**Hand-over after the visit: wet bench for a wafer fab**

The customer etches and cleans 150 mm silicon wafers by hand, in cassettes, with HF and HCl at 15 to 40 °C. They need an exhausted wet bench with two recirculated, filtered baths, a dump rinser, a small sink, a water gun and a nitrogen gun. We expect to sell 20 a year.

**Cassette (given):** 25 wafers; 168 x 143 mm, 162 mm high with wafers; at most 2 kg.

**Targets**
- At most 1850 mm wide, 1450 mm deep and 2400 mm high, connections included; at most 400 kg dry.
- Work surface 800 to 1000 mm above the floor.
- One bath for two cassettes, one for a single cassette: 50 mm free round each, 40 mm of liquid over the wafers.
- Each bath filtered 15 times an hour. Filters change from the front without draining.
- The rinser empties in 5 s and handles five cassettes an hour at four dumps each.
- Spent chemical may not go to the drain. The bench stores one full change of both baths until it is sucked out, and catches a leak from that store.
- At least 0.35 m/s of air into the open front.
- No bare metal touching the baths, or water on its way to wafers.
- Liquid valves shut if compressed air fails.
- Pumps stop on a stop button, lost exhaust or a flood.
- Electrics must survive acid vapour.

**Site (given):** 200 mm exhaust duct from above, 1700 m³/h; 50 mm acid-waste drain; DI water on G1/2, 3 bar with peaks of 4; air at 5.5 bar and nitrogen at 2 bar, 1/4 inch tube; one 120 V, 30 A circuit. A service aisle 1.2 m wide runs behind.

**Cost:** a middle-priced bench; function comes before looks.

**Maker:** a plastics fabrication shop with a small machine room. Twenty a year pays for no moulds, and skilled welding hours are the scarcest labour.

# The design

**A height budget under the deck**

Spent chemical should leave a bath even when its pump has failed, so it falls by gravity into a store below. Pumping it to a drum would save the height, but then emptying a leaking bath depends on a working pump.

The work surface is set at 900 mm and everything stacks under it: holding tank from 77 to 385 mm above the floor, spill tub at about 430, drain valves at 478, baths from 582 to 882.

A loaded cassette stands on a perforated plate at 638 and the weir crest is at 850. That leaves 850 − 638 − 162 = 50 mm of liquid over the wafers. The left bath is 542 x 334 mm inside its weir. The right bath's mouth is 296 x 281 mm, which leaves at least 56 mm round one cassette.

To their crests, sumps included, the baths hold 690 x 334 x 258 mm = 59 litres and 314 x 463 x 258 mm = 38 litres. The holding tank must take 97. Inside it is 450 x 880 mm with 258 mm below its float switch: 102 litres.

**A cabinet that is its own frame**

A steel frame clad in plastic is stiff, but every joint in the skin becomes a way for HCl vapour to reach steel. Here welded polypropylene (PP) sheet carries the load: 20 mm side walls, 12 mm for most other panels, and four 25 mm girders under the deck. The thick sides take M8 lifting eyes in their edges with 6 mm of wall either side, to lift a loose side wall by, never the bench.

Using 20 mm throughout would add 8 mm x 0.91 = 7.3 kg/m² on more than 10 m² of panel. That is over 70 kg, and takes an estimated 350 kg past the limit.

The left bath, full and with its pump, weighs about 800 N and hangs on two bearers 60 x 20 mm, 755 mm long. Each sees 400 x 755 / 8 = 38 N·m, or about 3 MPa. PP creeps, so the stress allowed for years at up to 40 °C, the end welds and the sag have to be worked out before release.

**Catching two kinds of leak**

The holding tank stands in a welded room of its own with a leak float. The room measures 506 x 1116 mm and is 228 mm deep to the sill of its handhole: 129 litres, or about 118 after the tank's walls and runners. The tank, about 1 m long with its float and suction pipe, slides out into the 1.2 m service aisle through a gasketed cover.

Whatever drips from the deck, baths and valves falls into the tub, which slopes 1.5 degrees to the 50 mm drain.

**Pumps that leak only into their own bath**

A pump beside the bath needs two more joints below liquid level and, without a magnetic drive, a shaft seal. A vertical pump hanging in the sump needs neither. Its 10 mm stainless shaft runs inside a PVDF sleeve welded to the impeller, and a V-ring closes the top.

Pump and filter share one plate and lift out together. The cartridge is 254 mm long and stands 25 mm proud of its tube once the cap is off, above the liquid, so it changes from the front. Perforated pipes just above the bath floor return the flow, which spills over a scalloped weir into the sump.

**Emptying the rinser in seconds**

The rinser holds 300 x 270 x 230 mm = 18.6 litres. Through a 14 mm pipe bore it would take about three minutes. A 100 mm opening takes 0.081 m² / (0.6 x 0.00785 m²) x √(2 x 0.23 / 9.81) = 3.7 s. So a 130 mm door drops 30 mm from the floor, driven by an all-plastic air cylinder.

A 4 mm orifice passes about 11 L/min at 3 bar. One fill takes 1.7 minutes, and four cycles about seven.

**Valves that close by spring**

Valve and air cylinder share one 56 mm square block, which lies on its side above the tub. The spring (4 mm wire, nine coils) gives about 14 N/mm x 15 mm = 210 N shut. Water at 4 bar on the 15 mm washer pushes back with 71 N, and on the 18 mm stem with 102 N until the washer seats. Air at 5.5 bar on 1002 mm² gives 550 N against 410 N with the valve open. The spring sits behind the piston, away from the liquid.

**Where the air goes**

Rear grilles alone would pull vapour from the front of the deck across its whole depth. The decks therefore lie 75 mm down in two wells whose walls have two rows of 6 mm slots, and the grilles take the rest. Sliding shutters share the draw between them.

Switchgear and control modules sit in the head above the ceiling, behind seals and a nitrogen purge. The stop button, exhaust switch, tub float and leak float each break the contactor that feeds the pumps.

**Making twenty a year**

- **Sheet parts** are mostly routed flat, with pockets and threads that a router and drill jig can reach. Some small plates, the grilles and the gaskets are laser-cut. Tub and rear wall are cut and hot-bent.
- **Tanks** are a sheet hot-bent to a U plus two flat ends. This saves the two long floor seams of a five-plate box. The bends need a 12 mm inside radius.
- **Pump, filter, valve and gun parts** are mostly turned or milled from bar, plate or pipe: PP for the housings, PVDF for impellers, plungers and the guns' small parts, PTFE for the gun bodies and triggers.
- **Bought:** motors, dump cylinder, cartridges, float switches, unions, hinges, lamp and switchgear.

**Order of assembly**

1. Weld front, sides, floors, bulkhead and foot blocks; fit the feet, tank runners and leak float.
2. Bring in rib and tub, weld the lower back, and slide the holding tank in from behind.
3. Lay drains and water lines; close the tank cover; weld the wells, bearers and rear wall.
4. Build the head, upper back and roof.
5. Lower baths, sink, rinser and pump units in through the front; lay the decks; fit faucet, filters and guns.
6. Fit lamp, switchgear, control modules, fascias and covers.

**Check against the brief**

- **Size:** met. 1676 mm wide plus 3 mm of window screw heads; about 1295 mm deep from pods to valve caps; 2160 mm to the collar.
- **Mass:** 350 kg is an estimate; to be weighed.
- **Work surface:** met, 900 mm.
- **Cassette room and cover:** met in both baths, at least 56 mm and 50 mm. In the rinser only 14 mm is free beside the spray nozzles.
- **Filtering 15 times an hour:** needs 15 and 9.5 L/min through the cartridges; to be tested.
- **Filter change:** met without draining, as both cartridges stand out above the liquid. The right one is 763 mm behind the front face, so the reach is to be tested.
- **Dump in 5 s:** 3.7 s calculated for the bare opening. The cassette's plate, the door 30 mm below and its 0.3 s of travel add to that; the full time has to be worked out, then tested.
- **Five cassettes an hour:** about seven minutes of the twelve allowed; to be tested.
- **Spent chemical kept from the drain:** met when a bath is emptied; missed when a bath leaks, as told below.
- **Storage:** met, 102 litres, less 1.6 left under the dip pipe, for 97. **Its containment:** met on volume, about 118 litres for 102; the tank cover's gasket, which lies partly below that level, is to be tested.
- **Face velocity:** 1700 m³/h over 1.58 x 0.72 m gives 0.41 m/s; balance to be tested.
- **No bare metal:** met at the baths; missed in the water gun, whose stainless spring lies bare in the water. It must become plastic: a PEEK spring, whose closing force has to be worked out. The rinser lid's hinge pin stands outside the overflow but gets splashed, where steel would lie bare, so it is turned from PVDF.
- **Valves shut without air:** met on force by the four spring valves, at least 210 N against 102 N; ring friction and tightness to be tested. Missed by the dump door: it has no spring, so lost air may let rinse water into the tub. It needs a cylinder with a spring that shuts it; force and length have to be worked out.
- **Pumps stop on a fault:** wired so; to be tested.
- **Electrics in vapour:** missed by the left motor, which has no purge and relies on its paint; the rest is to be tested. That motor must give way to a purged one like the right motor, strong enough for the larger bath; its power and the way of its nitrogen hose have to be worked out.
- **Supply:** met, 1.8 + 1.1 + 0.4 + 0.6 = 3.9 A of 30 A.
- **Connections:** met, with a 200 mm collar, 50 mm drain, G1/2 for water and 1/4 inch tube for both gases; water joints to be tested at 4 bar.
- **Acids at 15 to 40 °C:** PP, PVDF and FKM suit dilute HF and HCl. The customer must tell us the strengths, and whether a heater is wanted; the bench has none.
- **Cost:** not costed; parts and welding hours have to be priced before release.

One more miss and one open risk remain. The tub's drain is always open, so a leaking bath runs to acid waste and shows only as a falling sump level. A separate tray under both baths and their drain valves must hold the larger one's 59 litres until they are sucked out, with a leak float of its own. Its depth has to be worked out and may raise the deck. And each impeller hangs about 200 mm below its motor with no lower bearing, so smooth running must be proved.

The model that follows still lacks all these changes. I won't release it before the tray, the gun's spring, the dump cylinder and the left motor are in.

design.py (build123d, millimetres) builds the pieces and their assembly, and ends with product, the parts list, where each made piece names the folder of its shop programs. Its other words: bodies: what moves as one, the first standing still; joins: how the copies of a body hold; joints: a tree, each at 0 in the pose drawn; stops: copies that meet at the end of a range; followers: pushed along until they touch; springs: their two ends; order: each copy with the way it comes from, and how far; show: about six seconds of the product at work; carries: the load of its use; yearly: how many are made in a year; spec: the ratings, loads, sizes and flows of such a product; drives: what moves each axis; tools: tool points with their payload; harnesses: wires and cables with their ends, holds and runs, cut to length. Part 1 of 8:

FILE: design.py
"""Exhausted polypropylene wet bench with two filtered baths, a dump rinser and a sink."""
import math
from typing import NamedTuple

from build123d import *


class Area(NamedTuple):
    """A rectangle: (x, y) on a level piece, (x, z) on one that faces forward, (y, z) on one that faces sideways."""
    u0: float
    u1: float
    v0: float
    v1: float
    w = property(lambda a: a.u1 - a.u0)
    h = property(lambda a: a.v1 - a.v0)
    u = property(lambda a: (a.u0 + a.u1) / 2)
    v = property(lambda a: (a.v0 + a.v1) / 2)

    def grown(self, du, dv=None):
        dv = du if dv is None else dv
        return Area(self.u0 - du, self.u1 + du, self.v0 - dv, self.v1 + dv)

    def rim(self, across, up):
        """Evenly spaced places round the edge."""
        return [(self.u0 + self.w * i / (across - 1), self.v0 + self.h * k / (up - 1))
                for i in range(across) for k in range(up) if i in (0, across - 1) or k in (0, up - 1)]

    def spaced(self, pitch):
        """Places round the edge, that far apart at most."""
        return self.rim(math.ceil(self.w / pitch) + 1, math.ceil(self.h / pitch) + 1)


class Thread(NamedTuple):
    """Runs from its mouth, or its tip, along way."""
    d: float
    pitch: float
    at: tuple
    way: tuple
    length: float
    male: bool = False
    end = property(lambda t: Vector(t.at) + Vector(t.way) * t.length)
    core = property(lambda t: round(t.d - t.pitch, 1))


class Bore(NamedTuple):
    d: float
    at: tuple
    way: tuple
    depth: float


def about(u, v, w, h):
    return Area(u - w / 2, u + w / 2, v - h / 2, v + h / 2)


def row(middle, pitch, count):
    return [middle + pitch * (k - (count - 1) / 2) for k in range(count)]


def grid(us, vs):
    return [(u, v) for u in us for v in vs]


def polar(radius, angle):
    return radius * math.cos(math.radians(angle)), radius * math.sin(math.radians(angle))


def circle_of(d, count, start=0):
    return [polar(d / 2, start + 360 * k / count) for k in range(count)]


RIGHT, LEFT, BACK, FORE, UP, DOWN = (1, 0, 0), (-1, 0, 0), (0, 1, 0), (0, -1, 0), (0, 0, 1), (0, 0, -1)

# ---- Cabinet
HALF, BASE, LIP, CEIL = 838, 50, 975, 1695
DEPTH, TOP = 1140, 2030
SHEET, SIDE, THIN, BAR, CORNER = 12, 20, 6, 20, 4
INNER, BACK_Y, ROOF_Z, HEAD_Z = HALF - SIDE, DEPTH - SHEET, TOP - SHEET, CEIL + SHEET
CLEAR_M3, CLEAR_M4, CLEAR_M5, CLEAR_M6, WASHER_T = 3.4, 4.5, 5.5, 6.6, 1.6
PIN_GRIP = 0.1  # interference of pins in plastics
M4_WASHER, M5_WASHER, M6_WASHER = (0.8, 9, 2.35), (1, 10, 2.35), (WASHER_T, 12, 2.8)  # ISO 7089: thickness, outside, width of the ring
BLIND_M4, WAVE = 9.5, 0.5  # depth of a blind M4 in sheet, and a wave washer as pressed
LEAD_IN = 1  # on ends that a seal or a close fit passes
GLAND = 3.5  # a bore less the root of its O-ring's groove: a cord of 2 is squeezed 12.5%
BLANK_THREAD, BLANK_COLLAR = Thread(8, 1, (0, 0, -7), UP, 5.5, True), (14, 3)  # a blanking plug
BLANK_RING, BLANK_RECESS = (8, -0.6, 1.5), (11, 1.2)  # bore, height and cord of its O-ring, which the recess squeezes 20%
SIDE_WALL = Area(SHEET, DEPTH, BASE, TOP)
EYE_THREADS = [Thread(8, 1.25, (u, SIDE_WALL.h / 2, SIDE / 2), FORE, 24) for u in row(0, 800, 2)]  # to lift a side wall by
TEST_PORT, WALL_HOLE_AT = (730, 1370), (20, 1603)  # a screw shuts the port in the left wall; a small blind hole lies above the window
TEST_THREAD = Thread(5, 0.8, (TEST_PORT[0] - SIDE_WALL.u, TEST_PORT[1] - SIDE_WALL.v, SIDE), DOWN, SIDE)
WALL_HOLE = Bore(4, (WALL_HOLE_AT[0] - SIDE_WALL.u, WALL_HOLE_AT[1] - SIDE_WALL.v, 0), UP, 8)
APRON = Area(-HALF, HALF, BASE, LIP)
BAY = Area(-292, 708, 0, 310)
LEFT_POST, RIGHT_POST = Area(-HALF, -764, LIP, CEIL), Area(INNER, HALF, LIP, CEIL)  # butt-welded to the front panel and scraped flush
WINDOW = Area(36, 790, 1032, 1584)
PANE = WINDOW.grown(15)
PANE_SCREWS = WINDOW.grown(8).rim(4, 3)
PANE_THREADS = [Thread(4, 0.7, (y - SIDE_WALL.u, z - SIDE_WALL.v, SIDE - THIN), DOWN, BLIND_M4) for y, z in PANE_SCREWS]
LOWER_BACK, UPPER_BACK = Area(-INNER, INNER, BASE, LIP), Area(-INNER, INNER, LIP, ROOF_Z)
SERVICE = [about(x, 700, 700, 320) for x in row(0, 820, 2)]
COVER_LAP, COVER_SCREW_LAP, COVER_SCREW_PITCH, COVER_CORNER = 26, 14, 125, 12
FOAM, GASKET = 3, 2  # closed-cell gaskets, as cut and as squeezed
RAIL, BULKHEAD_X = Area(SHEET, BACK_Y, BASE, 75), BAY.u0 - BAR
HANDHOLE, HANDHOLE_THREAD = Area(50, 300, 290, 385), 12  # in the bulkhead, to the floats; the room holds the whole tank under its sill
FLOORS = [Area(-INNER, BULKHEAD_X, SHEET, BACK_Y), Area(BAY.u1 + BAR, INNER, SHEET, BACK_Y)]
FOOT_PAD, FOOT_X, FOOT_BLOCK_X, FOOT_BLOCK_T = 6, 790, 690, 25
FOOT_NOTCH = Area(-35, HALF - FOOT_X, 0, 15)  # room for two spanners: on the foot's hexagon and on its lock nut
FOOT_THREAD = Thread(12, 1.75, (0, 0, FOOT_NOTCH.h), UP, BASE - FOOT_PAD - FOOT_NOTCH.h)
FOOT_HEXAGON, FOOT_H, FOOT_NUT = (17, 5, 11), 46, (12, 18, 6)  # the feet go 4 in and 7 out from where they stand
FEET = grid((-FOOT_X, FOOT_X), row(DEPTH / 2, 462, 3)) + [(BAY.u0 + FOOT_X - HALF, 720)]  # the last under the bulkhead
RIB_X, RIB_Z = 300, 320
TUB_Z, TUB_FALL, TUB_RIM, HOT_BEND = 430, 1.5, 472, 12  # floor at mid depth, its fall in degrees

# ---- Exhaust
REAR_Y, REAR_FOOT, KINK_Z, BAFFLE_Y = 980, 860, 1292, 720
BAFFLE_LEAN = math.degrees(math.atan2(REAR_Y - BAFFLE_Y, CEIL - KINK_Z))
BAFFLE_LENGTH = math.hypot(REAR_Y - BAFFLE_Y, CEIL - KINK_Z)
WEB_UP, WEB_HOLE, WEB_HOLES = 400, 70, grid([(REAR_Y + SHEET + BACK_Y) / 2], row(1300, 130, 5))
GRILLE_X, GRILLE_T, GRILLE_SUNK = row(0, 736, 2), 3, 3
LOW_GRILLE, LOW_GRILLE_R, LOW_GRILLE_Z = about(0, 0, 590, 104), 12, 1057
HIGH_GRILLE, HIGH_GRILLE_UP = about(0, 0, 590, 32), 440
PERFORATION, PERFORATION_PITCH = 8, 12.7
# The building draws 1700 m3/h at 300 Pa from the collar, which gives 0.41 m/s at the open front.
COLLAR_AT, COLLAR_D, COLLAR_WALL, COLLAR_TOP = (0, 925), 200, 5, 2160  # duct 200
THROATS, THROAT_Z = [Area(x0, x1, REAR_Y + SHEET, BACK_Y) for x0, x1 in ((-INNER, -SHEET / 2), (SHEET / 2, INNER))], 992  # the plenum's floor
SHUTTER_AT, SHUTTER_PORT, SHUTTER_TRAVEL, SHUTTER_STUDS = grid(row(0, 692, 2), [THROATS[0].v]), (34, 100), 36, row(0, 568, 2)
SHUTTER_PORTS = row(0, 2 * SHUTTER_TRAVEL, 7)
SHUTTER = about(-SHUTTER_TRAVEL / 2, 0, 628, 128)
DAMPER_Z, DAMPER_D, DAMPER_SHAFT, DAMPER_FLAT, DAMPER_ARM, QUADRANT_X = 2065, 184, 12, 4, 45, 115

# ---- Deck wells
DECK, DECK_T, GIRDER_T, DIVIDE = 900, 15, 25, 11
RIM = GIRDER_T + SHEET
WELLS = [Area(-INNER + RIM, DIVIDE - RIM, 65, 935), Area(DIVIDE + RIM, INNER - RIM, 65, 935)]
WELL = WELLS[0]
RIM_Z, UNDER_DECK = LIP - SHEET, DECK - DECK_T
SLOT, SLOT_PITCH, SLOT_Z = (152, 6), 177, (921, 942)
LONG_WALL, WELL_SIDE = Area(-INNER, INNER, REAR_FOOT, RIM_Z), Area(WELL.v0, WELL.v1, 780, RIM_Z)
GIRDER = Area(SHEET, BACK_Y, 760, REAR_FOOT)
GIRDER_X = [-INNER, DIVIDE - GIRDER_T, DIVIDE, INNER - GIRDER_T]
CHANNEL_MOUTH = about(DIVIDE, LONG_WALL.v, 2 * GIRDER_T, LONG_WALL.h - 2 * SHEET)  # the side slots draw through the channels over the girders
CHANNEL_NOTCHES = [Area(x - GIRDER_T, x + GIRDER_T, CHANNEL_MOUTH.v0 + SHEET, LIP) for x in (-INNER, INNER)]
WELL_SIDE_X = [x for well in WELLS for x in (well.u0 - SHEET, well.u1)]
FRONT_RIM, REAR_RIM = Area(-INNER, INNER, SHEET, WELL.v0), Area(-INNER, INNER, WELL.v1, REAR_Y)
SIDE_RIMS = [Area(x, x + RIM, well.v0, well.v1) for well in WELLS for x in (well.u0 - RIM, well.u1)]
SIDE_LEDGE = Area(WELL.v0, WELL.v1, 862, UNDER_DECK)  # welded along its whole length
CROSS_LEDGES = [about(well.u, SIDE_LEDGE.v, 700, SIDE_LEDGE.h) for well in WELLS]


# ---- Tanks
class Tank(NamedTuple):
    plan: Area  # outside the walls
    bottom: float
    top: float  # of the walls, under the flange
    flange: Area


WALL, BEARER_H = 10, 60
LEFT_OPENING, RIGHT_OPENING, SINK_OPENING = Area(-757, -47, 498, 852), Area(66, 400, 387, 870), Area(453, 745, 560, 870)
BATH_BOTTOM, BATH_RIM, WEIR_Z = 582, 882, 850
GIRTH_W, GIRTH_H, BEARER_GAPS = 32, 25, (2, 12)  # the float switch passes through the rear gap
BATHS = LEFT_BATH, RIGHT_BATH = [Tank(a, BATH_BOTTOM, BATH_RIM - WALL, a.grown(5, GIRTH_W)) for a in (LEFT_OPENING, RIGHT_OPENING)]
GIRTH_Z = LEFT_BATH.top - GIRTH_H
BATH_BEARER_Y = [(bath.plan.v0 - BEARER_GAPS[0], bath.plan.v1 + BEARER_GAPS[1] + BAR) for bath in BATHS]  # their backs
SINK = Tank(SINK_OPENING.grown(WALL), 612, SIDE_LEDGE.v0, SINK_OPENING.grown(23, 13))
RINSER_LID = about(-581, 274, 332, 332)
RINSER_PLAN = about(RINSER_LID.u, 257, 320, 290)
RINSER = Tank(RINSER_PLAN, 610, 830, RINSER_PLAN.grown(15, 22))
RINSER_BEARER_Y = RINSER.flange.v0 + BAR, RINSER.flange.v1
HOLDING_PLAN = Area(-789, -319, 200, 1100)  # 102 litres to its float, for the 97 of both baths
RUNNER, RUNNER_NOSE = Area(HOLDING_PLAN.v0 - BAR, 1050, BASE + SHEET, 77), 110  # the tank slides on three, up to their noses; a leak runs out between them
RUNNER_X, GUIDE, GUIDE_X = row(HOLDING_PLAN.u, (HOLDING_PLAN.w + 2 - BAR) / 2, 3), RUNNER._replace(v1=92), row(HOLDING_PLAN.u, HOLDING_PLAN.w + 2 + THIN, 2)
HOLDING = Tank(HOLDING_PLAN, RUNNER.v1, 375, HOLDING_PLAN)
TANK_OPENING = Area(HOLDING_PLAN.u0 - 4, HOLDING_PLAN.u1 + 4, HOLDING.bottom - 1, 400)  # in the lower back: the tank comes out through it
TANK_COVER_SCREWS = TANK_OPENING.grown(COVER_SCREW_LAP).spaced(75)
INSPECTION = about(-420, 300, 120, 120)  # in the tank's top, to look in, rinse it and reach the float's nut
LEFT_SPLIT, RIGHT_SPLIT, LID_PLAY = -604, 698, 2
LEFT_LID = LEFT_OPENING._replace(u0=LEFT_SPLIT).grown(-LID_PLAY)
RIGHT_LID = RIGHT_OPENING._replace(v1=RIGHT_SPLIT).grown(-LID_PLAY)
PUMP_PLATES = [LEFT_OPENING._replace(u1=LEFT_SPLIT).grown(-1), RIGHT_OPENING._replace(v0=RIGHT_SPLIT).grown(-1)]
RIGHT_MOUTHS = [Area(85, 381, 397, 678), RIGHT_OPENING._replace(v0=RIGHT_SPLIT).grown(-WALL)]  # in the flange; the lid spans the first either way round
SCALLOP_D, SCALLOP_DEPTH, SCALLOP_PITCH = 16, 6, 25  # in the weirs' crests
RINSER_MOUTH, RINSER_RIM, RINSER_WEIR_H = RINSER_PLAN.grown(-WALL), RINSER.top + WALL, 16  # the rinser overflows all round
WEIR_NOTCH = 10  # at a weir's foot, lets the sump drain with the bath
DIFFUSERS = [a.grown(-WALL - 1) for a in (LEFT_OPENING._replace(u0=LEFT_SPLIT - WALL / 2), RIGHT_OPENING._replace(v1=RIGHT_SPLIT + WALL / 2))]
DIFFUSER_HOLE, DIFFUSER_PITCH, POST_D, POST_H = 8, 40, 20, 40
DIFFUSER_POSTS = [a.grown(-45, -70).rim(across, 2) for a, across in zip(DIFFUSERS, (3, 2))]  # beside the spargers
HANDLE = Area(-48, 48, 0, 38)
CORD_TABS = [Area(well.u0, well.u0 + 50, well.v1 - 32, well.v1) for well in WELLS]  # fixed corners of the decks
CORD_D, CORD_AT = 5.8, [(tab.u, tab.v) for tab in CORD_TABS]  # glands for the motor cords
LID_AXIS, LID_PIN, KNUCKLE_R, LID_BLOCK = (RINSER_LID.u, RINSER_LID.v1 - 28, UNDER_DECK), 6, 8, about(0, 0, 60, 56)
LID_DROP = DECK - THIN - LID_AXIS[2]  # from the lid's underside to its pin
LID_OPEN, LID_LUG_T, LID_PIN_LENGTH = 98, 25, 100  # open, it leans past centre
DUMP_BORE, DUMP_DOOR_D, DUMP_DOOR_T, DUMP_DOOR_RIM, DUMP_STROKE, DUMP_SEAL = 100, 130, 20, 12, 30, (110, 3)
DUMP_GROOVE = (DUMP_SEAL[0] + 12, DUMP_SEAL[0] + 4, 2.4)  # stretches the ring, so that the outflow leaves it in place
ROD_THREAD, ROD_END, DUMP_BOSS_D, DUMP_BOSS_H = Thread(8, 1.25, (0, 0, -DUMP_DOOR_T), UP, 18), 16, 40, 5
CYLINDER_STROKE = DUMP_STROKE + 10  # the door seats before the piston does
STRAINER_T, STRAINER_HOLE, STRAINER_HOLES = 4, 6, [(0, 0)] + circle_of(20, 6)
STRAINER_SEAT, STRAINER_COLLAR, STRAINER_H, TAILPIPE_D, TAILPIPE_LENGTH = 40, 50, 50, 32, 130
STIRRUP_W, STIRRUP_SPAN, STIRRUP_H, ROD_HOLE, CYLINDER_SCREWS = 120, 190, 66, 16, grid(row(0, 34, 2), row(0, 34, 2))
REST_Z, REST_HOLE, REST_PITCH, FILL_Z, SPRAY_Z, SPRAY_SPAN = 660, 24, 36, 645, 868, 230  # the sprays stand over the overflow and the wafers
WAFER_D, WAFER_T, WAFER_Z, CASSETTE_LENGTH, CASSETTE_THROAT = 150, 0.675, 88, 143, 100  # wafer slots 150
WAFER_X = [14.53 - CASSETTE_LENGTH / 2 + 4.76 * k for k in range(25)]

# ---- Pumps and filters; heights count from the top of the pump plate, and x points toward the filter
PUMP_Z = BATH_RIM + WALL
PUMP_AT, PUMP_TURN = [(-694, 735), (336, 785)], [-90, 180]
FILTER_OFFSET = (184, 22)
PUMPS = [Pos(*at, PUMP_Z) * Rot(0, 0, turn) for at, turn in zip(PUMP_AT, PUMP_TURN)]
FILTERS = [pump * Pos(*FILTER_OFFSET) for pump in PUMPS]
FILTER_AT = [tuple(f.position)[:2] for f in FILTERS]
PUMP_FLANGE, PUMP_FLANGE_D, RIGHT_MOTOR_H = 8, 116, 122
SPIGOT_FLOOR, LANTERN_D = 5, 34  # in the flange: the motor's seat, and the room of coupling and V-ring
MOTORS = [Pos(*at, PUMP_Z + PUMP_FLANGE) for at in PUMP_AT]
MOTOR_LEADS = [(62, 8, 32), (-66, 14, 60)]  # where the cords leave them
MOTOR_SPIGOT, MOTOR_SHAFT, MOTOR_SHAFT_END, MOTOR_SCREWS = 50, 9, 20, circle_of(65, 4, 45)  # IEC 56 B14
FLANGE_BOLTS, CASING_SCREWS = circle_of(102, 4, 45), circle_of(74, 4)
CASING_D, COVER_SPIGOT, EYE_D, OUTLET_X = 84, 64, 24, 62
CUTWATER, VOLUTE_RADII = (28, -0.5), (28.5, 29.5, 30.5, 27.5)  # four quarter turns, clockwise
SET_SCREW_Z, HUB_Z, COVER_FOOT, IMPELLER_Z = -6, -36, -193, -194
CASING_Z, OUTLET_Z, VOLUTE_Z, CASING_FOOT = -186, -206, -214, -224
COLUMN_D, COLUMN_WALL, COLUMN_HUB, COLUMN_FOOT, COLUMN_TOP = 40, 3.7, 50, -170, -54  # pipe 40 SDR 11
COVER_RING = COVER_SPIGOT - 3, CASING_Z - 3  # bore and height
SHAFT_D, COUPLING_D, COUPLING_TOP, SLEEVE_D = 10, 20, 3, 16
SLEEVE_WAY = SLEEVE_D + 2  # leaves room for what the column's two welds stray
RELIEF_HOLES = [Bore(8, (-COLUMN_D / 2, 0, z), RIGHT, 8) for z in (-80, -145)]  # return what passes the labyrinth
COUPLING_THREAD = Thread(4, 0.7, (-COUPLING_D / 2, 0, SET_SCREW_Z), RIGHT, 7)
TOMMY_HOLE = Bore(5, (-COUPLING_D / 2, 0, -22), RIGHT, COUPLING_D)  # a bar through the lantern's port holds the shaft while the impeller is turned
SLEEVE_ROOM, SLEEVE_GROWTH = Bore(SLEEVE_D + 0.5, (0, 0, HUB_Z), UP, 5), 1  # in the coupling: the sleeve's top floats there, and grows 0.45 over 25 K
PRESS_SEAT_Z, SLEEVE_REGISTER = HUB_Z + SLEEVE_ROOM.depth, Bore(14, (0, 0, 0), DOWN, 1.5)
SHAFT_THREAD, IMPELLER_THREAD = Thread(6, 1, (0, 0, IMPELLER_Z - 12), UP, 8.5, True), Thread(6, 1, (0, 0, -SLEEVE_REGISTER.depth), DOWN, 12)
IMPELLER_D, IMPELLER_HUB, IMPELLER_NOSE, NOSE_CHAMFER = 54, 18, 14, 2
BACK_VANE_TOP, SHROUD_TOP, SHROUD_FOOT, VANE_TIP = -0.5, -3, -6, -19  # from the hub's face
VANES, VANE_T, VANE_PATH, BACK_VANE_PATH = 5, 3, [polar(14, 0), polar(20, 24), polar(25, 44)], [(16, 0), (25, 0)]  # swept back
V_RING_FREE, V_RING_FITTED = 5.5, 4.5  # widths of the V-ring 16 A
LIP_Z, COUNTERFACE, COUNTERFACE_CUP = HUB_Z - V_RING_FITTED, (30, 6), (33, 8)  # outside and height of the ring that its lip runs on, and of that ring's cup
FILTER_D, FILTER_BORE, FILTER_FOOT, FILTER_FLOOR, FILTER_SEAT, FILTER_PEDESTAL = 80, 70, -248, -224, -212, 40
CARTRIDGE_D, CARTRIDGE_H, CARTRIDGE_GRIP = 63, 254, 25  # with the cap off it stands so far out of the tube
FILTER_TOP = FILTER_SEAT + CARTRIDGE_H - CARTRIDGE_GRIP
CAP_FOOT, CAP_H, CAP_ROOF = 1, 54, 10
CAP_RECESS = 32, 0.5  # gathers the air under the vent
CAP_SKIRT, CAP_SKIRT_D = -9, 88  # reaches into the pump plate
TUBE_THREAD, CAP_THREAD = Thread(FILTER_D, 2, (0, 0, FILTER_TOP - 12), DOWN, 14, True), Thread(FILTER_D, 2, (0, 0, CAP_SKIRT), UP, 11)
CAP_D, CAP_RIM, CAP_RIM_H, CAP_EDGE = 87, 98, 9, 9
CAP_BORE, CAP_RING = 77.5, (74, FILTER_TOP - 5)
FILTER_SPIGOT, FILTER_POST, SPARGER_Z, FITTING_H, FITTING_SHANK = 24, 26, 610, 40, 10
SPIGOT_RING, POST_RING = (FILTER_SPIGOT - GLAND, FILTER_FOOT - 9), (FILTER_POST - GLAND, FILTER_SEAT + 9)  # bore and height
VENT_D, VENT_BORE, G_QUARTER, RIGHT_VENT_SPAN = 6.35, 4, (13.16, 1.337), 76  # 1/4 inch tube, G1/4
VENT_THREAD = Thread(*G_QUARTER, (0, 0, CAP_H), DOWN, CAP_ROOF)
VENT_PLUG = (6, 6)  # porous, in the cap's fitting: lets the air out and keeps the liquid in
LEFT_VENT_BEND, RIGHT_VENT_RISE = 55, 30
LEFT_VENT_PATH = [(0, 0, 0), (0, 0, 42), (-32, -46, 94), (-90, -106, 50), (-90, -215, -94)]
VENT_SLOT = about(FILTER_AT[0][0] + LEFT_VENT_PATH[-1][0], 345, 10, 30)  # lets its end through the deck

# ---- Plumbing
PIPE_D, PIPE_WALL, SOCKET, STUB, UNION_GAP = 20, 3, 14, 40, 20
PIPE_BORE = PIPE_D - 2 * PIPE_WALL
MAIN_D, MAIN_WALL, MAIN_SOCKET, MAIN_AT, MAIN_Z = 50, 3, 26, (100, 1060), 350
DRAIN_Z, WATER_Z, DOWN_PIPE, BREATHER, BREATHER_Z = 478, 500, 95, 150, HOLDING.top - 6
EMPTY_Z, DIP_Y, DIP_GAP, DIP_BEND = 356, 960, 4, 50  # the holding tank is sucked empty by a dip pipe that leaves it over the full level
GROMMET_HOLE, TUB_SLEEVE_Z = 26, (402, 447)  # down pipes and breather pass the tub in grommets too, and pull out upward to free the tank
VALVE_STROKE, VALVE_BLOCK, VALVE_CAP, STEM_D, PISTON_D, CAP_SPIGOT = 14, 56, 50, 18, 40, 4
VALVE_SIDE = VALVE_BLOCK / 2 - SOCKET
VALVE_PORT, VALVE_SEAT, CYLINDER_FLOOR, VALVE_AIR, VALVE_TOP = -20, -9, 50, 54, 86  # along the stem, from the side port
PISTON_TOP = VALVE_TOP - CAP_SPIGOT - VALVE_STROKE
PILOT_PORT, AIR_FITTING_H, PILOT_HOSE = Thread(5, 0.8, (0, VALVE_BLOCK / 2, VALVE_AIR), FORE, 9), 16, 4
WEEP_HOLE = Bore(3, (-VALVE_BLOCK / 2, 0, 29), RIGHT, 21)  # between the stem rings, so that no liquid reaches the pilot air
DRAIN_AT, DRAIN_START = [(-350, 730), (230, 620)], VALVE_PORT - STUB - UNION_GAP  # a union at each port frees the valve and the bath
DOWN_AT = [(DRAIN_AT[0][0] + DRAIN_START - STUB - SOCKET, DRAIN_AT[0][1]), (-380, DRAIN_AT[1][1])]
DOWN_UNION_X, BREATHER_AT = DOWN_AT[1][0] + SOCKET + STUB, (-480, 1020)
TANK_PIPES = [*DOWN_AT, BREATHER_AT]
HOSE_BAR, HOSE_BAR_X, HOSE_BAR_LEGS = Area(365, 995, 462, 474), -540, [row(y, 30, 2) for y in row(680, 240, 3)]  # keeps the pilot hoses off the wet floor
RISER_X = RINSER_PLAN.u1 + 36
FEED_Y = [RINSER_PLAN.v + SPRAY_SPAN / 2, RINSER_PLAN.v]
RISER_TOPS = [z - SOCKET - STUB - UNION_GAP for z in (SPRAY_Z, FILL_Z)]  # the unions there let the rinser lift out
FILL_ORIFICE = Bore(4, (0, 0, STUB), DOWN, 3)  # passes 11 L/min at 3 bar
MANIFOLD, HANGER = Area(-33, 17, 225, 545), Area(290, 390, WATER_Z + 20, GIRDER.v0)
VALVE_SPRING, SPRING_POCKET, CAP_VENT, VALVE_SCREWS = (64, 130), 31, VENT_PLUG[0] - 2 * PIN_GRIP, grid(row(0, 42, 2), row(0, 42, 2))
VALVE_THREADS = [Thread(6, 1, (*at, VALVE_TOP), DOWN, 16) for at in VALVE_SCREWS]
VALVE_COIL = {"wire": 4, "outer": 30, "active_coils": 9, "free_length": 81, "fitted_length": VALVE_SPRING[1] - VALVE_SPRING[0]}  # 210 N shut, 410 N open
SEAT_RING, SEAT_SQUEEZE, SEAT_BORE, SEAT_BUTTON = (15, 6, 3), 0.5, 11, 9.5  # a flat ring, buttoned onto the plunger, shuts on the floor of the seat's recess
SEAT_RECESS = Bore(SEAT_RING[0] + 1, (0, 0, VALVE_SEAT), DOWN, SEAT_RING[2] - SEAT_SQUEEZE)  # the plunger's shoulder stops on its rim
VALVE_RINGS = {"Stem ring": (STEM_D - GLAND, 11), "Air ring": (STEM_D - GLAND, 33), "Piston ring": (PISTON_D - GLAND, 63)}  # bore, height
VALVE_AT = [(*at, DRAIN_Z) for at in DRAIN_AT] + [(RISER_X, y, WATER_Z) for y in FEED_Y]
VALVE_WAY = [RIGHT, RIGHT, LEFT, LEFT]
VALVES = [Location(Plane(at, x_dir=UP, z_dir=way)) for at, way in zip(VALVE_AT, VALVE_WAY)]
PORT_Y, BALL_D, BALL_Y, BALL_NECK = DEPTH + 30, 24, 20, 26  # where the pipes end behind the bench, and the hand valves on them
PORT_THREAD = Thread(20.96, 1.814, (0, BALL_Y + SOCKET, 0), FORE, SOCKET, True)  # G1/2
OUTLET_Y = PORT_Y + 15  # leaves room to undo the outlet valve's nut behind the tank's cover
ROOM_DRAIN = (BULKHEAD_X + STUB + SOCKET, 1080, BASE + SHEET + PIPE_BORE / 2)  # its elbow; the bore lies flush with the floor of the holding tank's room
PORT_VALVES = {"water inlet": (MANIFOLD.u, PORT_Y + BALL_Y, WATER_Z), "room drain": (ROOM_DRAIN[0], PORT_Y + BALL_Y, ROOM_DRAIN[2]),
               "holding outlet": (HOLDING_PLAN.u, OUTLET_Y + BALL_Y, EMPTY_Z)}
FLOAT_THREAD, FLOAT_GASKET_FREE, FLOAT_GASKET, GAS_THREAD, GAS_SHANK = 16, 1.5, 1.2, 14, 28
FLOAT_HOLE, FLOAT_SHANK, FLOAT_NUT = FLOAT_THREAD + 0.5, 20, (FLOAT_THREAD, 22, 6)  # a float is held upright in its plain hole while its nut is tightened
SUMP_FLOAT_X, SUMP_FLOAT_Z, TUB_FLOAT, HOLDING_FLOAT = [-635, 240], 770, (200, 455), (-400, 345)
LEAK_FLOAT, LEAK_FLOAT_Y = (-400, 76), 120  # on the floor of the holding tank's room
FLOAT_BRACKET_Y = 980
STANDPIPE_AT, STANDPIPE_Z = grid([-785], (100, 160)), (405, 620)  # each takes one float's cable through the tub, by a gland that stands above the dump door
NITROGEN_AT, AIR_AT, MAINS_AT = (600, 500), (0, 250), (725, 232)
MOTOR_PURGE_AT, HEAD_PURGE_AT = (350, 940), (60, 150)  # nitrogen keeps the fumes out of the right motor and the head

# ---- Faucet and guns
FAUCET_AT, FAUCET_TURN, FAUCET_D, FAUCET_H, PLUG_Z, BARREL_D, BARREL_REAR, BARREL_FRONT = (735, 505), 25, 35, 76, 46, 30, -20, 40
FAUCET_SKIRT = [(68, 1), (68, 4), (44, 9), (38, 16)]  # diameters and heights
KNOB_D, KNOB_TOP, KNOB_FLUTE, KNOB_FLUTES = 36, 60, 9, circle_of(42, 8)
FAUCET_TAIL, FAUCET_BORE, BARREL_NECK, PLUG_D, PLUG_PORT, PLUG_RINGS = 45, 10, 24, 18, 8, row(0, 24, 2)
FAUCET_COLLAR, FAUCET_JOINT, FAUCET_SPIGOT, FAUCET_NOSE = (41, 4), -1, 24, -19  # the faucet plugs into a socket under the deck
FAUCET_RING, FAUCET_SOCKET_D, SKIRT_SLEEVE = (FAUCET_SPIGOT - GLAND, -11), 34, 54
FAUCET_THREAD, SKIRT_THREAD = Thread(44, 2, (0, 0, FAUCET_JOINT), DOWN, 17, True), Thread(44, 2, (0, 0, -14), UP, 10)
SINK_STOP = about(SINK.plan.u0 - 1 - BAR / 2, SINK.flange.v0 - 1 - BAR, BAR, 2 * BAR)  # on the left stringer
FAUCET_BRACKET = Area(700, WELLS[1].u1 - SHEET, 470, SINK_STOP.v1)  # on the right one, where it also stops the sink
STOP_PIN, STOP_PIN_AT, STOP_PIN_LENGTH = 4, 30, 20
JOURNAL_D, JOURNAL_AT = 20, 24  # wider than the plug's rings, so that they pass the stop slot unhurt
STOP_SLOT = Area(-STOP_PIN / 2, 20, *row(STOP_PIN_AT, STOP_PIN + 0.4, 2))  # a quarter of the way round the barrel's underside
SEAT_D, SEAT_TOP, SEAT_FOOT, SEAT_STEP = 14, -6.5, -16, -17.6  # from the plug's axis
NECK_TURN, NECK_R, NECK_Z, SPOUT_Z, HOSE_Z = 117, 75, 1168, 1112, 1075
HOSE_D, HOSE_BORE, HOSE_BEND = 16, 13, 100
HOSE_BARB = HOSE_BORE + 0.6
SPOUT_D, SPOUT_BORE, SPOUT_SHOULDER, SPOUT_NECK, SPOUT_TIP = 30, 8, -16, -26, -70
HOSE_PATH = [(0, 0, 0), (0, 0, -88), (-106, 0, -170), (-155, 0, -295)]
FAUCET = Pos(*FAUCET_AT, DECK) * Rot(0, 0, FAUCET_TURN)
NECK = Pos(*FAUCET_AT) * Rot(0, 0, NECK_TURN)
SPOUT_AT = tuple((NECK * Pos(2 * NECK_R, 0)).position)[:2]
GUN_AT, GUN_TURN, HOLDER_D, HOLDER_H = [(717, 354), (722, 248)], [-36, -38], 82, 8
HOLDER_NECK, HOLDER_FOOT, GUN_TAIL, GUN_TAIL_LENGTH, GUN_REACH = 36, -20, 20, 60, 650
GUNS = [Pos(*at, DECK + HOLDER_H) * Rot(0, 0, turn) for at, turn in zip(GUN_AT, GUN_TURN)]
GRIP, GUN_T, GUN_EDGE, GUN_TOP, MUZZLE_Y, BARREL_Z = Area(-19, 15, 0, 66), 26, 2, 96, -34, 82
POPPET_Z, POPPET_SEAT, POPPET_HEAD, POPPET_GUIDE, SEAT_MOUTH, GUN_PASSAGE = 44, -3, 3, 6.5, 9.2, 5.2
POPPET_RINGS = {"Poppet ring": (5, 0.7), "Guide ring": (4, 13.5)}  # bore, and place from the seat
GUN_INLET, GUN_MUZZLE, GUN_CHAMBER, TAIL_LOCK = [  # the tail's screw bears in its thread's relief, so that the hose can't turn it out
    Thread(*G_QUARTER, (0, 0, 0), UP, 19.5), Thread(8, 1.25, (0, MUZZLE_Y, BARREL_Z), BACK, 20),
    Thread(14, 1.5, (0, GRIP.u1, POPPET_Z), FORE, 11.5), Thread(4, 0.7, (0, GRIP.u1, 5.5), FORE, 10)]
RISER_Y, TAIL_GLAND, TAIL_RING, TAIL_NOSE = -8.5, Bore(10.5, (0, 0, 21.5), UP, 8.5), (8, 24.5, 1.5), 28  # the ring's bore, height and cord
GUN_THROAT = Bore(7.2, (0, POPPET_SEAT, POPPET_Z), FORE, 8.6)  # lets the guide ring past the riser
PLUG_GLAND = Bore(14.4, GUN_CHAMBER.at, FORE, 3.7)
GLAND_MOUTH, GLAND_LEAD, GLAND_EDGE = 15.4, 20, 0.3  # lead-in to ISO 3601-2, wider than the ring: diameter, degrees a side, radius of both edges
PLUG_LAND, PLUG_GROOVE = 1.5, 2.5  # the land under the head keeps the ring in the straight bore behind the lead-in
TAIL_THREAD, HOSE_THREAD = Thread(*G_QUARTER, (0, 0, 17), DOWN, 9, True), Thread(12, 1.5, (0, 0, -GUN_TAIL_LENGTH), UP, 9, True)
GUN_PLUG_THREAD, NOZZLE_THREAD = Thread(*GUN_CHAMBER[:2], (0, 0, -10), UP, 6, True), Thread(*GUN_MUZZLE[:2], (0, 0, -18), UP, 15.5, True)
PLUG_HEAD, PLUG_SLOT, HOSE_NUT_END = 3, 1.5, -8
FERRULE_MOUTH, FERRULE_ANGLE = 8.6, 60  # the cone that closes the nut's ferrule onto the hose
NOZZLE_BORE, NOZZLE_FLATS, NOZZLE_HEXAGON = 4, 40, 16
WATER_RECESS, NITROGEN_RECESS = (28, 16, 9, 20), (24, 11, 13, 21)  # outside, inside, floor, face
GUN_COIL = {"wire": 0.8, "outer": 7, "active_coils": 5, "free_length": 15, "fitted_length": 12}
TRIGGER_PIN, TRIGGER_GAP, TRIGGER_KNEE, TRIGGER_SWING = (0, -27, 70), 3, 32, 5.3
TRIGGER_T, TRIGGER_EDGE, TRIGGER_HEAD, TRIGGER_PIN_D = 14, 1.5, 6, 3
TRIGGER_SLOT = Area(-TRIGGER_T / 2, TRIGGER_T / 2, GRIP.v1 - 10, TRIGGER_PIN[2] + TRIGGER_HEAD).grown(0.2, 0)

# ---- Pods and stop button
POD_TILT, POD_Z, POD_LENGTH, SWITCH_PLATE_T = 35, 838, 100, 3
POD_H = POD_LENGTH / math.sin(math.radians(POD_TILT))
POD_DEPTH, POD_RISE, HOOD_FOOT, HOOD_TOP, POD_BEAD = 85, 14, -44, 53, 4
BEZEL_T, BEZEL_V, BEZEL_COUNTERBORE = 12, 3, 9
POD_SEAT = -BEZEL_T - GASKET  # the box's face, under the gasket
CHEEK_DEPTH, CHEEK_FRONT, CHEEK_REAR = 40, (-15, 81), (13, 24)  # foot and top of its two upright edges
POD_FLOOR, POD_CORNER, PLATE_LAP, PLATE_CORNER = 8, 11, 5, 8
POD_GLAND = Thread(12, 1.5, (0, 0, -POD_DEPTH), UP, POD_FLOOR)


class Pod(NamedTuple):
    opening: Area
    windows: list
    screws: list
    buttons: list
    hollow = property(lambda pod: pod.windows[0]._replace(u1=pod.windows[-1].u1).grown(0, -3))
    threads = property(lambda pod: [Thread(4, 0.7, (*at, POD_SEAT), DOWN, 12) for at in pod.screws])
    face = property(lambda pod: about(0, 0, pod.opening.w, POD_LENGTH))
    place = property(lambda pod: Pos(pod.opening.u, 0, POD_Z) * Rot(POD_TILT, 0, 0) * Pos(0, 0, POD_RISE))


PODS = [Pod(about(-605, POD_Z, 232, POD_H), [about(u, BEZEL_V, 80, 70) for u in row(0, 104, 2)], grid(row(0, 106, 3), row(BEZEL_V, 72, 2)), [(-52, 24), (-52, -14), (52, -14)]),
        Pod(about(562, POD_Z, 104, POD_H), [about(0, BEZEL_V, 58, 70)], grid(row(0, 84, 2), row(BEZEL_V, 72, 2)), [(0, -14)])]
STOP_AT, STOP_STROKE = (-777, 892), 4
GUARD_HOLE, GUARD_FLOOR, GUARD_SEAT, GUARD_WEB, GUARD_SCREWS = 36, 3, 31, 2, circle_of(46, 3, 90)  # the stop comes out forward on its guard
GUARD_THREADS = [Thread(3, 0.5, (STOP_AT[0] + u - APRON.u, STOP_AT[1] + v - APRON.v, SHEET), DOWN, 9) for u, v in GUARD_SCREWS]
STOP_BOX, STOP_ROOM, STOP_BOX_DEPTH, STOP_ROOM_DEPTH, STOP_ROOM_CORNER = Area(-26, 44, -30, 26), Area(-21, 39, -22, 21), 51, 47, 7
STOP_GLAND = Thread(12, 1.5, (24, STOP_BOX.v0, -30), BACK, STOP_ROOM.v0 - STOP_BOX.v0)
GUARD_RIM, GUARD_RIM_T, GUARD_D, GUARD_BORE, GUARD_H = 72, 5, 60, 52, 22
GUARD_NOTCH, GUARD_NOTCH_Z = about(0, 0, GUARD_RIM, 28), 8  # the collar is open at both sides, for the fingers that twist the button free
BUTTON_HOLE, BUTTON_DEPTH, PILOT_HOLE, SOUNDER_HOLE = 16, 34, 22, 28

# ---- Head
HEAD_FRONT, HEAD_WALL = Area(-HALF, HALF, CEIL, TOP), Area(-INNER, INNER, HEAD_Z, ROOF_Z)
CEILING, ROOF = Area(-INNER, INNER, SHEET, BAFFLE_Y), Area(-INNER, INNER, SHEET, DEPTH)
LAMP_WINDOW = Area(-608, 608, 340, 630)
LAMP_PANE, LAMP_PANE_SCREWS = LAMP_WINDOW.grown(20), LAMP_WINDOW.grown(11).spaced(COVER_SCREW_PITCH)
PARTITION_Y, HATCH, SWITCH_BAY = 290, Area(-660, 660, 312, 680), Area(60, 790, 1725, 1987)
CONTROL_HATCH = Area(-740, -80, 76, 252)  # to the modules' plugs, the pilot valves and the exhaust switch
LAMP_CARRIER, LAMP_X = Area(PARTITION_Y + SHEET, BAFFLE_Y - SHEET, 1740, 1780), row(0, 1280, 2)
CONDUIT_D, CONDUIT_X, CONDUIT_Y, CONDUIT_Z, CONDUIT_END, CONDUIT_R = 32, [*row(0, 1500, 2), -705, -795], 1060, 1900, 990, 120
CONDUIT_AT = grid(CONDUIT_X, [CONDUIT_Z])
CONDUIT_PATH = [(0, 0, 0), (0, 0, CONDUIT_Y - PARTITION_Y), (CONDUIT_Z - CONDUIT_END, 0, CONDUIT_Y - PARTITION_Y)]
BUNG_D, BUNG_T, BUNG_PINCH, FLOAT_CABLE = 27.2, 10, 0.8, 4.2
CORD_EYES, HOSE_EYES = [(CORD_D, (0, 0))], [(PILOT_HOSE, at) for at in [(0, 0)] + circle_of(15, 5)]  # what passes a bung, and where
CABLE_EYES = list(zip([CORD_D] + [CORD_D, FLOAT_CABLE, FLOAT_CABLE] * 2 + [FLOAT_CABLE], [(0, 0)] + circle_of(17, 7)))
TAP_AT = (-675, 1850)
FASCIA_GAP, FASCIA_CHAMFER = 12, 1.5
FASCIAS = [Area(-HALF, -1, CEIL, TOP), Area(1, HALF, CEIL, TOP)]
HINGE_Y, HINGE_Z, HINGE_LEAF, HINGE_W, HINGE_KNUCKLE, HINGE_PIN, HINGES = -6, TOP + 6, 3, 60, 12, 6, 3
HINGE_X = [x for fascia in FASCIAS for x in row(fascia.u, 300, HINGES)]
HINGE_SCREW_X, HINGE_ROOF_Y, HINGE_DOOR_Z = row(0, 40, 2), 24, TOP - 24
BUFFERS = grid((-810, -30, 30, 810), [CEIL + 35])
CONTROL_Z, MODULE_WINDOW = 1862, (71, 143)
MODULE_FACE, MODULE_BODY, MODULE_SCREWS, FACE_T, CASE_FLANGE = about(0, 0, 84, 172), about(0, 0, 74, 146), grid(row(0, 68, 2), row(0, 160, 2)), 3, 4
OVERLAY, OVERLAY_T = about(0, 0, 80, 150), 0.2  # the film that seals a face: keys, lamps and display lie flush under it
BOARD, BOARD_T, BOARD_GAP, BOARD_SCREWS = about(0, 0, 66, 138), 1.6, 9, grid(row(0, 58, 2), row(0, 130, 2))
MODULE_OPENING = MODULE_BODY.grown(0.5)  # in the head's front and in the gasket behind each module's flange
BOARD_SEAT, CASE_OPENING = BOARD.grown(1), BOARD.grown(-1, -7.5)  # open behind for the plugs
KEY, LIGHT_PIPE = (16, 5.5), 4


class Socket(NamedTuple):
    """A pluggable terminal, pitch 3.81, on the back of a board."""
    u: float
    v: float
    pins: str  # their nets, from pin 1 on
    nets = property(lambda socket: socket.pins.split())


class Module(NamedTuple):
    x: float
    display: Area | None
    keys: list
    lamps: list
    sockets: list  # J1 to the head's loom, J2 to the signal cables, J3 to the fascia
    place = property(lambda module: Pos(module.x, -CASE_FLANGE - GASKET, CONTROL_Z) * Rot(90, 0, 0))  # the back of its face


STATUS_LAMPS, DISPLAY_V, KEY_ROWS = grid((-21, 6), (21, 5)), 52, (-23, -43)
# Each module sits centred behind its window.
MODULES = POWER, TIMER, PUMPING, RINSING = [
    Module(-747, about(0, DISPLAY_V, 47, 26), grid([0], KEY_ROWS), STATUS_LAMPS, [
        Socket(0, -34, "+24V GND COIL GND SYSTEM GND STOP_OK DOOR_OK DRY SAFE"), Socket(-11, -8, "LINE STOP_LINK STOP_LINK STOP_OK LINE TUB_OK TUB_OK DRY"), Socket(18, -8, "ALARM GND")]),
    Module(-466, about(0, DISPLAY_V, 51, 20), grid(row(0, 20, 2), KEY_ROWS), STATUS_LAMPS, [
        Socket(0, -34, "SYSTEM GND SYSTEM GND RINSE"), Socket(0, -12, "GND START STOP RINSE GND REMOTE")]),
    Module(-284, None, grid(row(0, 38, 2), row(-1, 33, 4)), grid([0], row(1, 33, 4)), [
        Socket(0, -34, "SYSTEM GND SYSTEM GND PUMP_24V LEFT_PUMP RIGHT_PUMP PUMP_24V LEFT_DRAIN RIGHT_DRAIN"),
        Socket(-15, -6, "LEFT_SUMP GND RIGHT_SUMP GND FULL GND"), Socket(15, -6, "PUMP_24V HORN PUMP_24V PILOT SILENCE GND")]),
    Module(-88, about(0, DISPLAY_V, 26, 21), grid(row(0, 20, 3), KEY_ROWS), STATUS_LAMPS, [Socket(0, -34, "SYSTEM GND RINSE RINSER_24V SPRAY FILL DUMP")])]
SOUNDER_X, MONITOR = -637, about(-364, CONTROL_Z, 58, 167)
PILOT_Z, SILENCE_Z, ALARM_Z = row(CONTROL_Z, 51, 3)
FASCIA_WELLS = [Area(*row(x, 72, 2), 1782, SWITCH_BAY.v1) for x in (-646, -374)]  # openings behind the fascia's own parts
FASCIA_SEALS, SEAL_W, SEAL_H = [*FASCIA_WELLS, SWITCH_BAY], 8, 14  # round each opening that no module shuts; the fascia's windows lie outside them
SEAL_GROOVE, SEAL_SUNK, SEAL_GRIP, OPENING_CORNER = 6, 4, 0.35, 6  # its foot is pressed into a groove
SOUND_PORT_AT, SOUND_PORT, MEMBRANE = (-555, CONTROL_Z), 36, (50, 0.3)  # a membrane behind the fascia lets the timer's beep and the purge out
INTERLOCK_AT, MAGNET = (30, 1780), (12, 5)
MAGNET_SEAT = Bore(MAGNET[0] - 2 * PIN_GRIP, (INTERLOCK_AT[0] - FASCIAS[1].u, INTERLOCK_AT[1] - FASCIAS[1].v, 0), UP, MAGNET[1])

# ---- Switchgear
DEAD_FRONT, STANDOFF = Area(75, 775, 1740, 1985), 75
MOUNTING_PLATE, RAIL_LENGTH = DEAD_FRONT._replace(u1=715), 580
PLATE_SCREWS, RAIL_SCREWS = MOUNTING_PLATE.grown(-12).rim(2, 2), grid(row(MOUNTING_PLATE.u, RAIL_LENGTH - 20, 2), [MOUNTING_PLATE.v])
PLATE_T, TOP_HAT = 4, (35, 7.5)  # rail to EN 60715
PLATE_Y = PARTITION_Y - PLATE_T
RAIL_Y, POLE_LEVEL, LOOP_LEVEL, COIL_LEVEL = PLATE_Y - TOP_HAT[1], 16, 25, 33  # wire entries, above the rail's face
DUCT_W, DUCT_H, DUCT_SLOT, DUCT_SLOTS = 25, 60, 10, row(MOUNTING_PLATE.u, 20, 28)
DUCT_Z, DUCT_BEAD = row(MOUNTING_PLATE.v, 190, 2), about(0, 0, RAIL_LENGTH, DUCT_W + 1.6)
DUCT_SCREWS = grid(row(MOUNTING_PLATE.u, RAIL_LENGTH - 60, 2), DUCT_Z)
EARTH_AT, LUG_T, LAMP_GLAND = (700, 1870), 0.8, (20, DUCT_Z[0])
EARTH_STUD, EARTH_NUT = 16, (5, 8, 4.7)
EARTH_LUGS = 0, LUG_T + WAVE + EARTH_NUT[2]  # the supply's lug lies lowest, under a nut of its own


class Device(NamedTuple):
    xs: list
    width: float
    height: float
    depth: float
    poles: int
    pitch: float
    levels: tuple = (POLE_LEVEL,)  # a terminal has one chamber at each, for one wire
    shoulder = property(lambda device: round(0.7 * device.depth))


TERMINAL_PITCH, TERMINAL_BAR, TERMINAL_NETS = 6.2, 3.6, "L N PE L N PE L N PE PE".split()  # left pump, right pump, lamp, and the link to the earth stud
TERMINAL_X = row(205, TERMINAL_PITCH, len(TERMINAL_NETS))
DEVICES = {"Main breaker": Device([645], 36, 85, 70, 2, 18), "Ground fault breaker": Device([605], 36, 85, 70, 2, 18),
           "Contactor": Device([545], 45, 85, 90, 2, 18, (POLE_LEVEL, LOOP_LEVEL)), "Branch breaker": Device(row(475, -20, 4), 18, 85, 70, 2, 9, (POLE_LEVEL, LOOP_LEVEL)),
           "Pump relay": Device(row(375, 20, 2), 16, 78, 66, 2, 7), "Power supply": Device([305], 53, 90, 55, 2, 7),
           **{name: Device([x for x, net in zip(TERMINAL_X, TERMINAL_NETS) if net in nets], TERMINAL_PITCH, 50, 42, 1, TERMINAL_PITCH)
              for name, nets in (("Rail terminal", ("L", "N")), ("Earth terminal", ("PE",)))},
           "End clamp": Device([170, 240, 667], 8, 45, 32, 0, 0)}
BREAKER_WINDOW = Area(433, 666, *row(MOUNTING_PLATE.v, 46, 2))  # for device fronts to DIN 43880

PILOT_VALVES, PRESSURE_SWITCH, REGULATOR = about(-250, CONTROL_Z, 130, 50), about(-550, CONTROL_Z, 124, 20), about(-100, CONTROL_Z, 70, 20)
PILOT_BLOCK, SWITCH_D, REGULATOR_BODY, PORT_LEVEL = about(0, 0, 96, 80), 76, about(0, 0, 40, 40), 27
HEAD_CLIPS, PLENUM_CLIPS, CLIP_REACH = grid(row(-305, 145, 6), DUCT_Z[1:]), grid(row(420, 145, 4), [900]), 14
PARTITION_SCREWS = [(u, a.v) for a in (PILOT_VALVES, PRESSURE_SWITCH, REGULATOR) for u in row(a.u, a.w - 14, 2)]


# ---- Cable ties
class Tie(NamedTuple):
    """A bridge, welded to a copy; the bundle lies on it."""
    on: str
    at: tuple
    out: tuple
    along: tuple
    place = property(lambda tie: Location(Plane(tie.at, x_dir=tie.along, z_dir=Vector(tie.along).cross(Vector(tie.out)))) * Pos(0, 0, -SHEET / 2))


def ties(name, copy, places, out, along):
    return {f"{name} {k}": Tie(copy, at, out, along) for k, at in enumerate(places, 1)}


BRIDGE = Area(-16, 16, 0, 9)
TIE_HOLE = Bore(4.5, (0, BRIDGE.v, SHEET), DOWN, SHEET + 2)
LEAK_TIE_Y, LEAK_TIE_Z = 80, (320, 180)
TIES = {
    **ties("sounder", "Left fascia-1", [(-668, -FASCIA_GAP, 1935)], BACK, UP),
    **ties("monitor", "Left fascia-1", [(-398, -FASCIA_GAP, z + 30) for z in (PILOT_Z, SILENCE_Z, ALARM_Z)], BACK, UP),
    **ties("hinge", "Head front-1", [(x, SHEET, 1950) for x in (-745, -300)], BACK, RIGHT),
    **ties("drop", "Head front-1", [(-15, SHEET, z) for z in row(1835, -70, 2)], BACK, DOWN),
    **ties("loom", "Head front-1", [(x, SHEET, 1750) for x in row(-380, -95, 8)], BACK, LEFT),
    **ties("pilots", "Ceiling-1", [(PILOT_VALVES.u, y, HEAD_Z) for y in row(155, 110, 2)], UP, BACK),
    **ties("exhaust", "Ceiling-1", [(-520, y, HEAD_Z) for y in row(155, 130, 2)], UP, BACK),
    **ties("corner", "Left wall-1", [(-INNER, 185, 1810)], RIGHT, DOWN),
    **ties("signal", "Ceiling-1", [(x, 150, HEAD_Z) for x in row(-560, 85, 5)], UP, RIGHT),
    **ties("wall", "Left wall-1", [(-INNER, y, 730) for y in row(550, -250, 4)], RIGHT, FORE),
    **ties("room", "Left wall-1", [(-INNER, LEAK_TIE_Y, z) for z in LEAK_TIE_Z], RIGHT, DOWN),
    **ties("back", "Lower back-1", [(x, BACK_Y, 890) for x in row(-360, 145, 6)], FORE, RIGHT),
    **ties("girder", "Deck girder-3", [(DIVIDE + GIRDER_T / 2, y, GIRDER.v0) for y in row(550, -300, 4)], DOWN, FORE),
    **ties("apron", "Front panel-1", [(x, SHEET, 710) for x in row(305, 130, 4)], BACK, RIGHT)}


# ======== Features, used inside BuildPart and BuildSketch
def patch(area, r=0, mode=Mode.ADD):
    """A rectangle with corners of r; a slot where r is half its height."""
    with Locations((area.u, area.v)):
        if 2 * r >= area.h:
            SlotOverall(area.w, area.h, mode=mode)
        elif r:
            RectangleRounded(area.w, area.h, r, mode=mode)
        else:
            Rectangle(area.w, area.h, mode=mode)


def pad(area, z0, z1, r=0, on=Plane.XY, mode=Mode.ADD):
    with BuildSketch(on.offset(z0)) as outline:
        patch(area, r)
    extrude(outline.sketch, z1 - z0, dir=on.z_dir, mode=mode)


def pocket(area, z0, z1, r=0, on=Plane.XY):
    pad(area, z0, z1, r, on, Mode.SUBTRACT)


def prism(points, z0, z1, on=Plane.XY, r=0, mode=Mode.ADD):
    with BuildSketch(on.offset(z0)) as outline:
        Polygon(*points, align=None)
        if r:
            fillet(outline.vertices(), r)
    extrude(outline.sketch, z1 - z0, dir=on.z_dir, mode=mode)


def boss(d, at, along, length, mode=Mode.ADD):
    with Locations(Plane(at, z_dir=along)):
        Cylinder(d / 2, length, align=(Align.CENTER, Align.CENTER, Align.MIN), mode=mode)


def bore(d, at, along, depth):
    boss(d, at, along, depth, Mode.SUBTRACT)


def tap(*threads):
    for t in threads:
        bore(t.d, t.at, t.way, t.length)


def countersink(d, mouth, at, along, angle=90):
    with Locations(Plane(at, z_dir=along)):
        Cone(mouth / 2, d / 2, (mouth - d) / 2 / math.tan(math.radians(angle / 2)), align=(Align.CENTER, Align.CENTER, Align.MIN), mode=Mode.SUBTRACT)


def lead_in_cone(d, at, along):
    """Lets an O-ring into its bore."""
    countersink(d, d + 1.5 * LEAD_IN, at, along, 60)


def blank_port(seat, way, length):
    """Counterbore, O-ring recess and thread for a blanking plug whose collar seats there."""
    (collar, high), (recess, deep) = BLANK_COLLAR, BLANK_RECESS
    mouth, floor = (tuple(Vector(seat) + Vector(way) * depth) for depth in (-high, deep))
    return Bore(collar + 0.5, mouth, way, high), Bore(recess, seat, way, deep), Thread(*BLANK_THREAD[:2], floor, way, length)


def drill(d, places, z0, z1):
    with Locations(*[(u, v, (z0 + z1) / 2) for u, v in places]):
        Cylinder(d / 2, z1 - z0, mode=Mode.SUBTRACT)


def turn(*profile, mode=Mode.ADD):
    """Revolves a closed profile of (diameter, z) about z."""
    with BuildSketch(Plane.XZ) as section:
        Polygon(*[(d / 2, z) for d, z in profile], align=None)
    revolve(section.sketch, Axis.Z, mode=mode)


def ring(outer, inner, z0, z1, mode=Mode.ADD):
    turn((inner, z0), (outer, z0), (outer, z1), (inner, z1), mode=mode)


def ring_groove(root, z, cord=2):
    """For an O-ring on a shaft."""
    ring(root + 3 * cord, root, z - 0.7 * cord, z + 0.7 * cord, Mode.SUBTRACT)


def stud(t, relief):
    """Profile of an outside thread on z, from its chamfered tip to the end of its relief."""
    root, (tip, way) = round(t.d - 1.35 * t.pitch, 1), (t.at[2], t.way[2])
    return [(root, tip), (t.d, tip + way * (t.d - root) / 2), (t.d, t.end.Z), (root, t.end.Z), (root, t.end.Z + way * relief)]


def hexagon(flats, z0, z1, mode=Mode.ADD):
    prism(circle_of(flats / math.cos(math.pi / 6), 6), z0, z1, mode=mode)


def top_edges(part):
    return part.faces().sort_by(Axis.Z)[-1].outer_wire().edges()


# ======== Families of pieces
def plate(area, t, r=0, windows=(), holes=()):
    """A flat piece about its middle, from z = 0 to t. windows: (area, corner radius); holes: (diameter, places)."""
    with BuildPart() as part:
        with BuildSketch():
            with Locations((-area.u, -area.v)):
                patch(area, r)
                for window, corner in windows:
                    patch(window, corner, Mode.SUBTRACT)
                for d, places in holes:
                    with Locations(*places):
                        Circle(d / 2, mode=Mode.SUBTRACT)
        extrude(amount=t)
    return part.part


def within(area, other):
    """The other area, counted from the middle of the first."""
    return about(other.u - area.u, other.v - area.v, other.w, other.h)


def turned(*profile):
    with BuildPart() as part:
        turn(*profile)
    return part.part


def pin(d, length):
    return turned((0, 0), (d, 0), (d, length), (0, length))


def pipe(length, d=PIPE_D, wall=PIPE_WALL):
    with BuildPart() as part:
        ring(d, d - 2 * wall, 0, length)
    return part.part
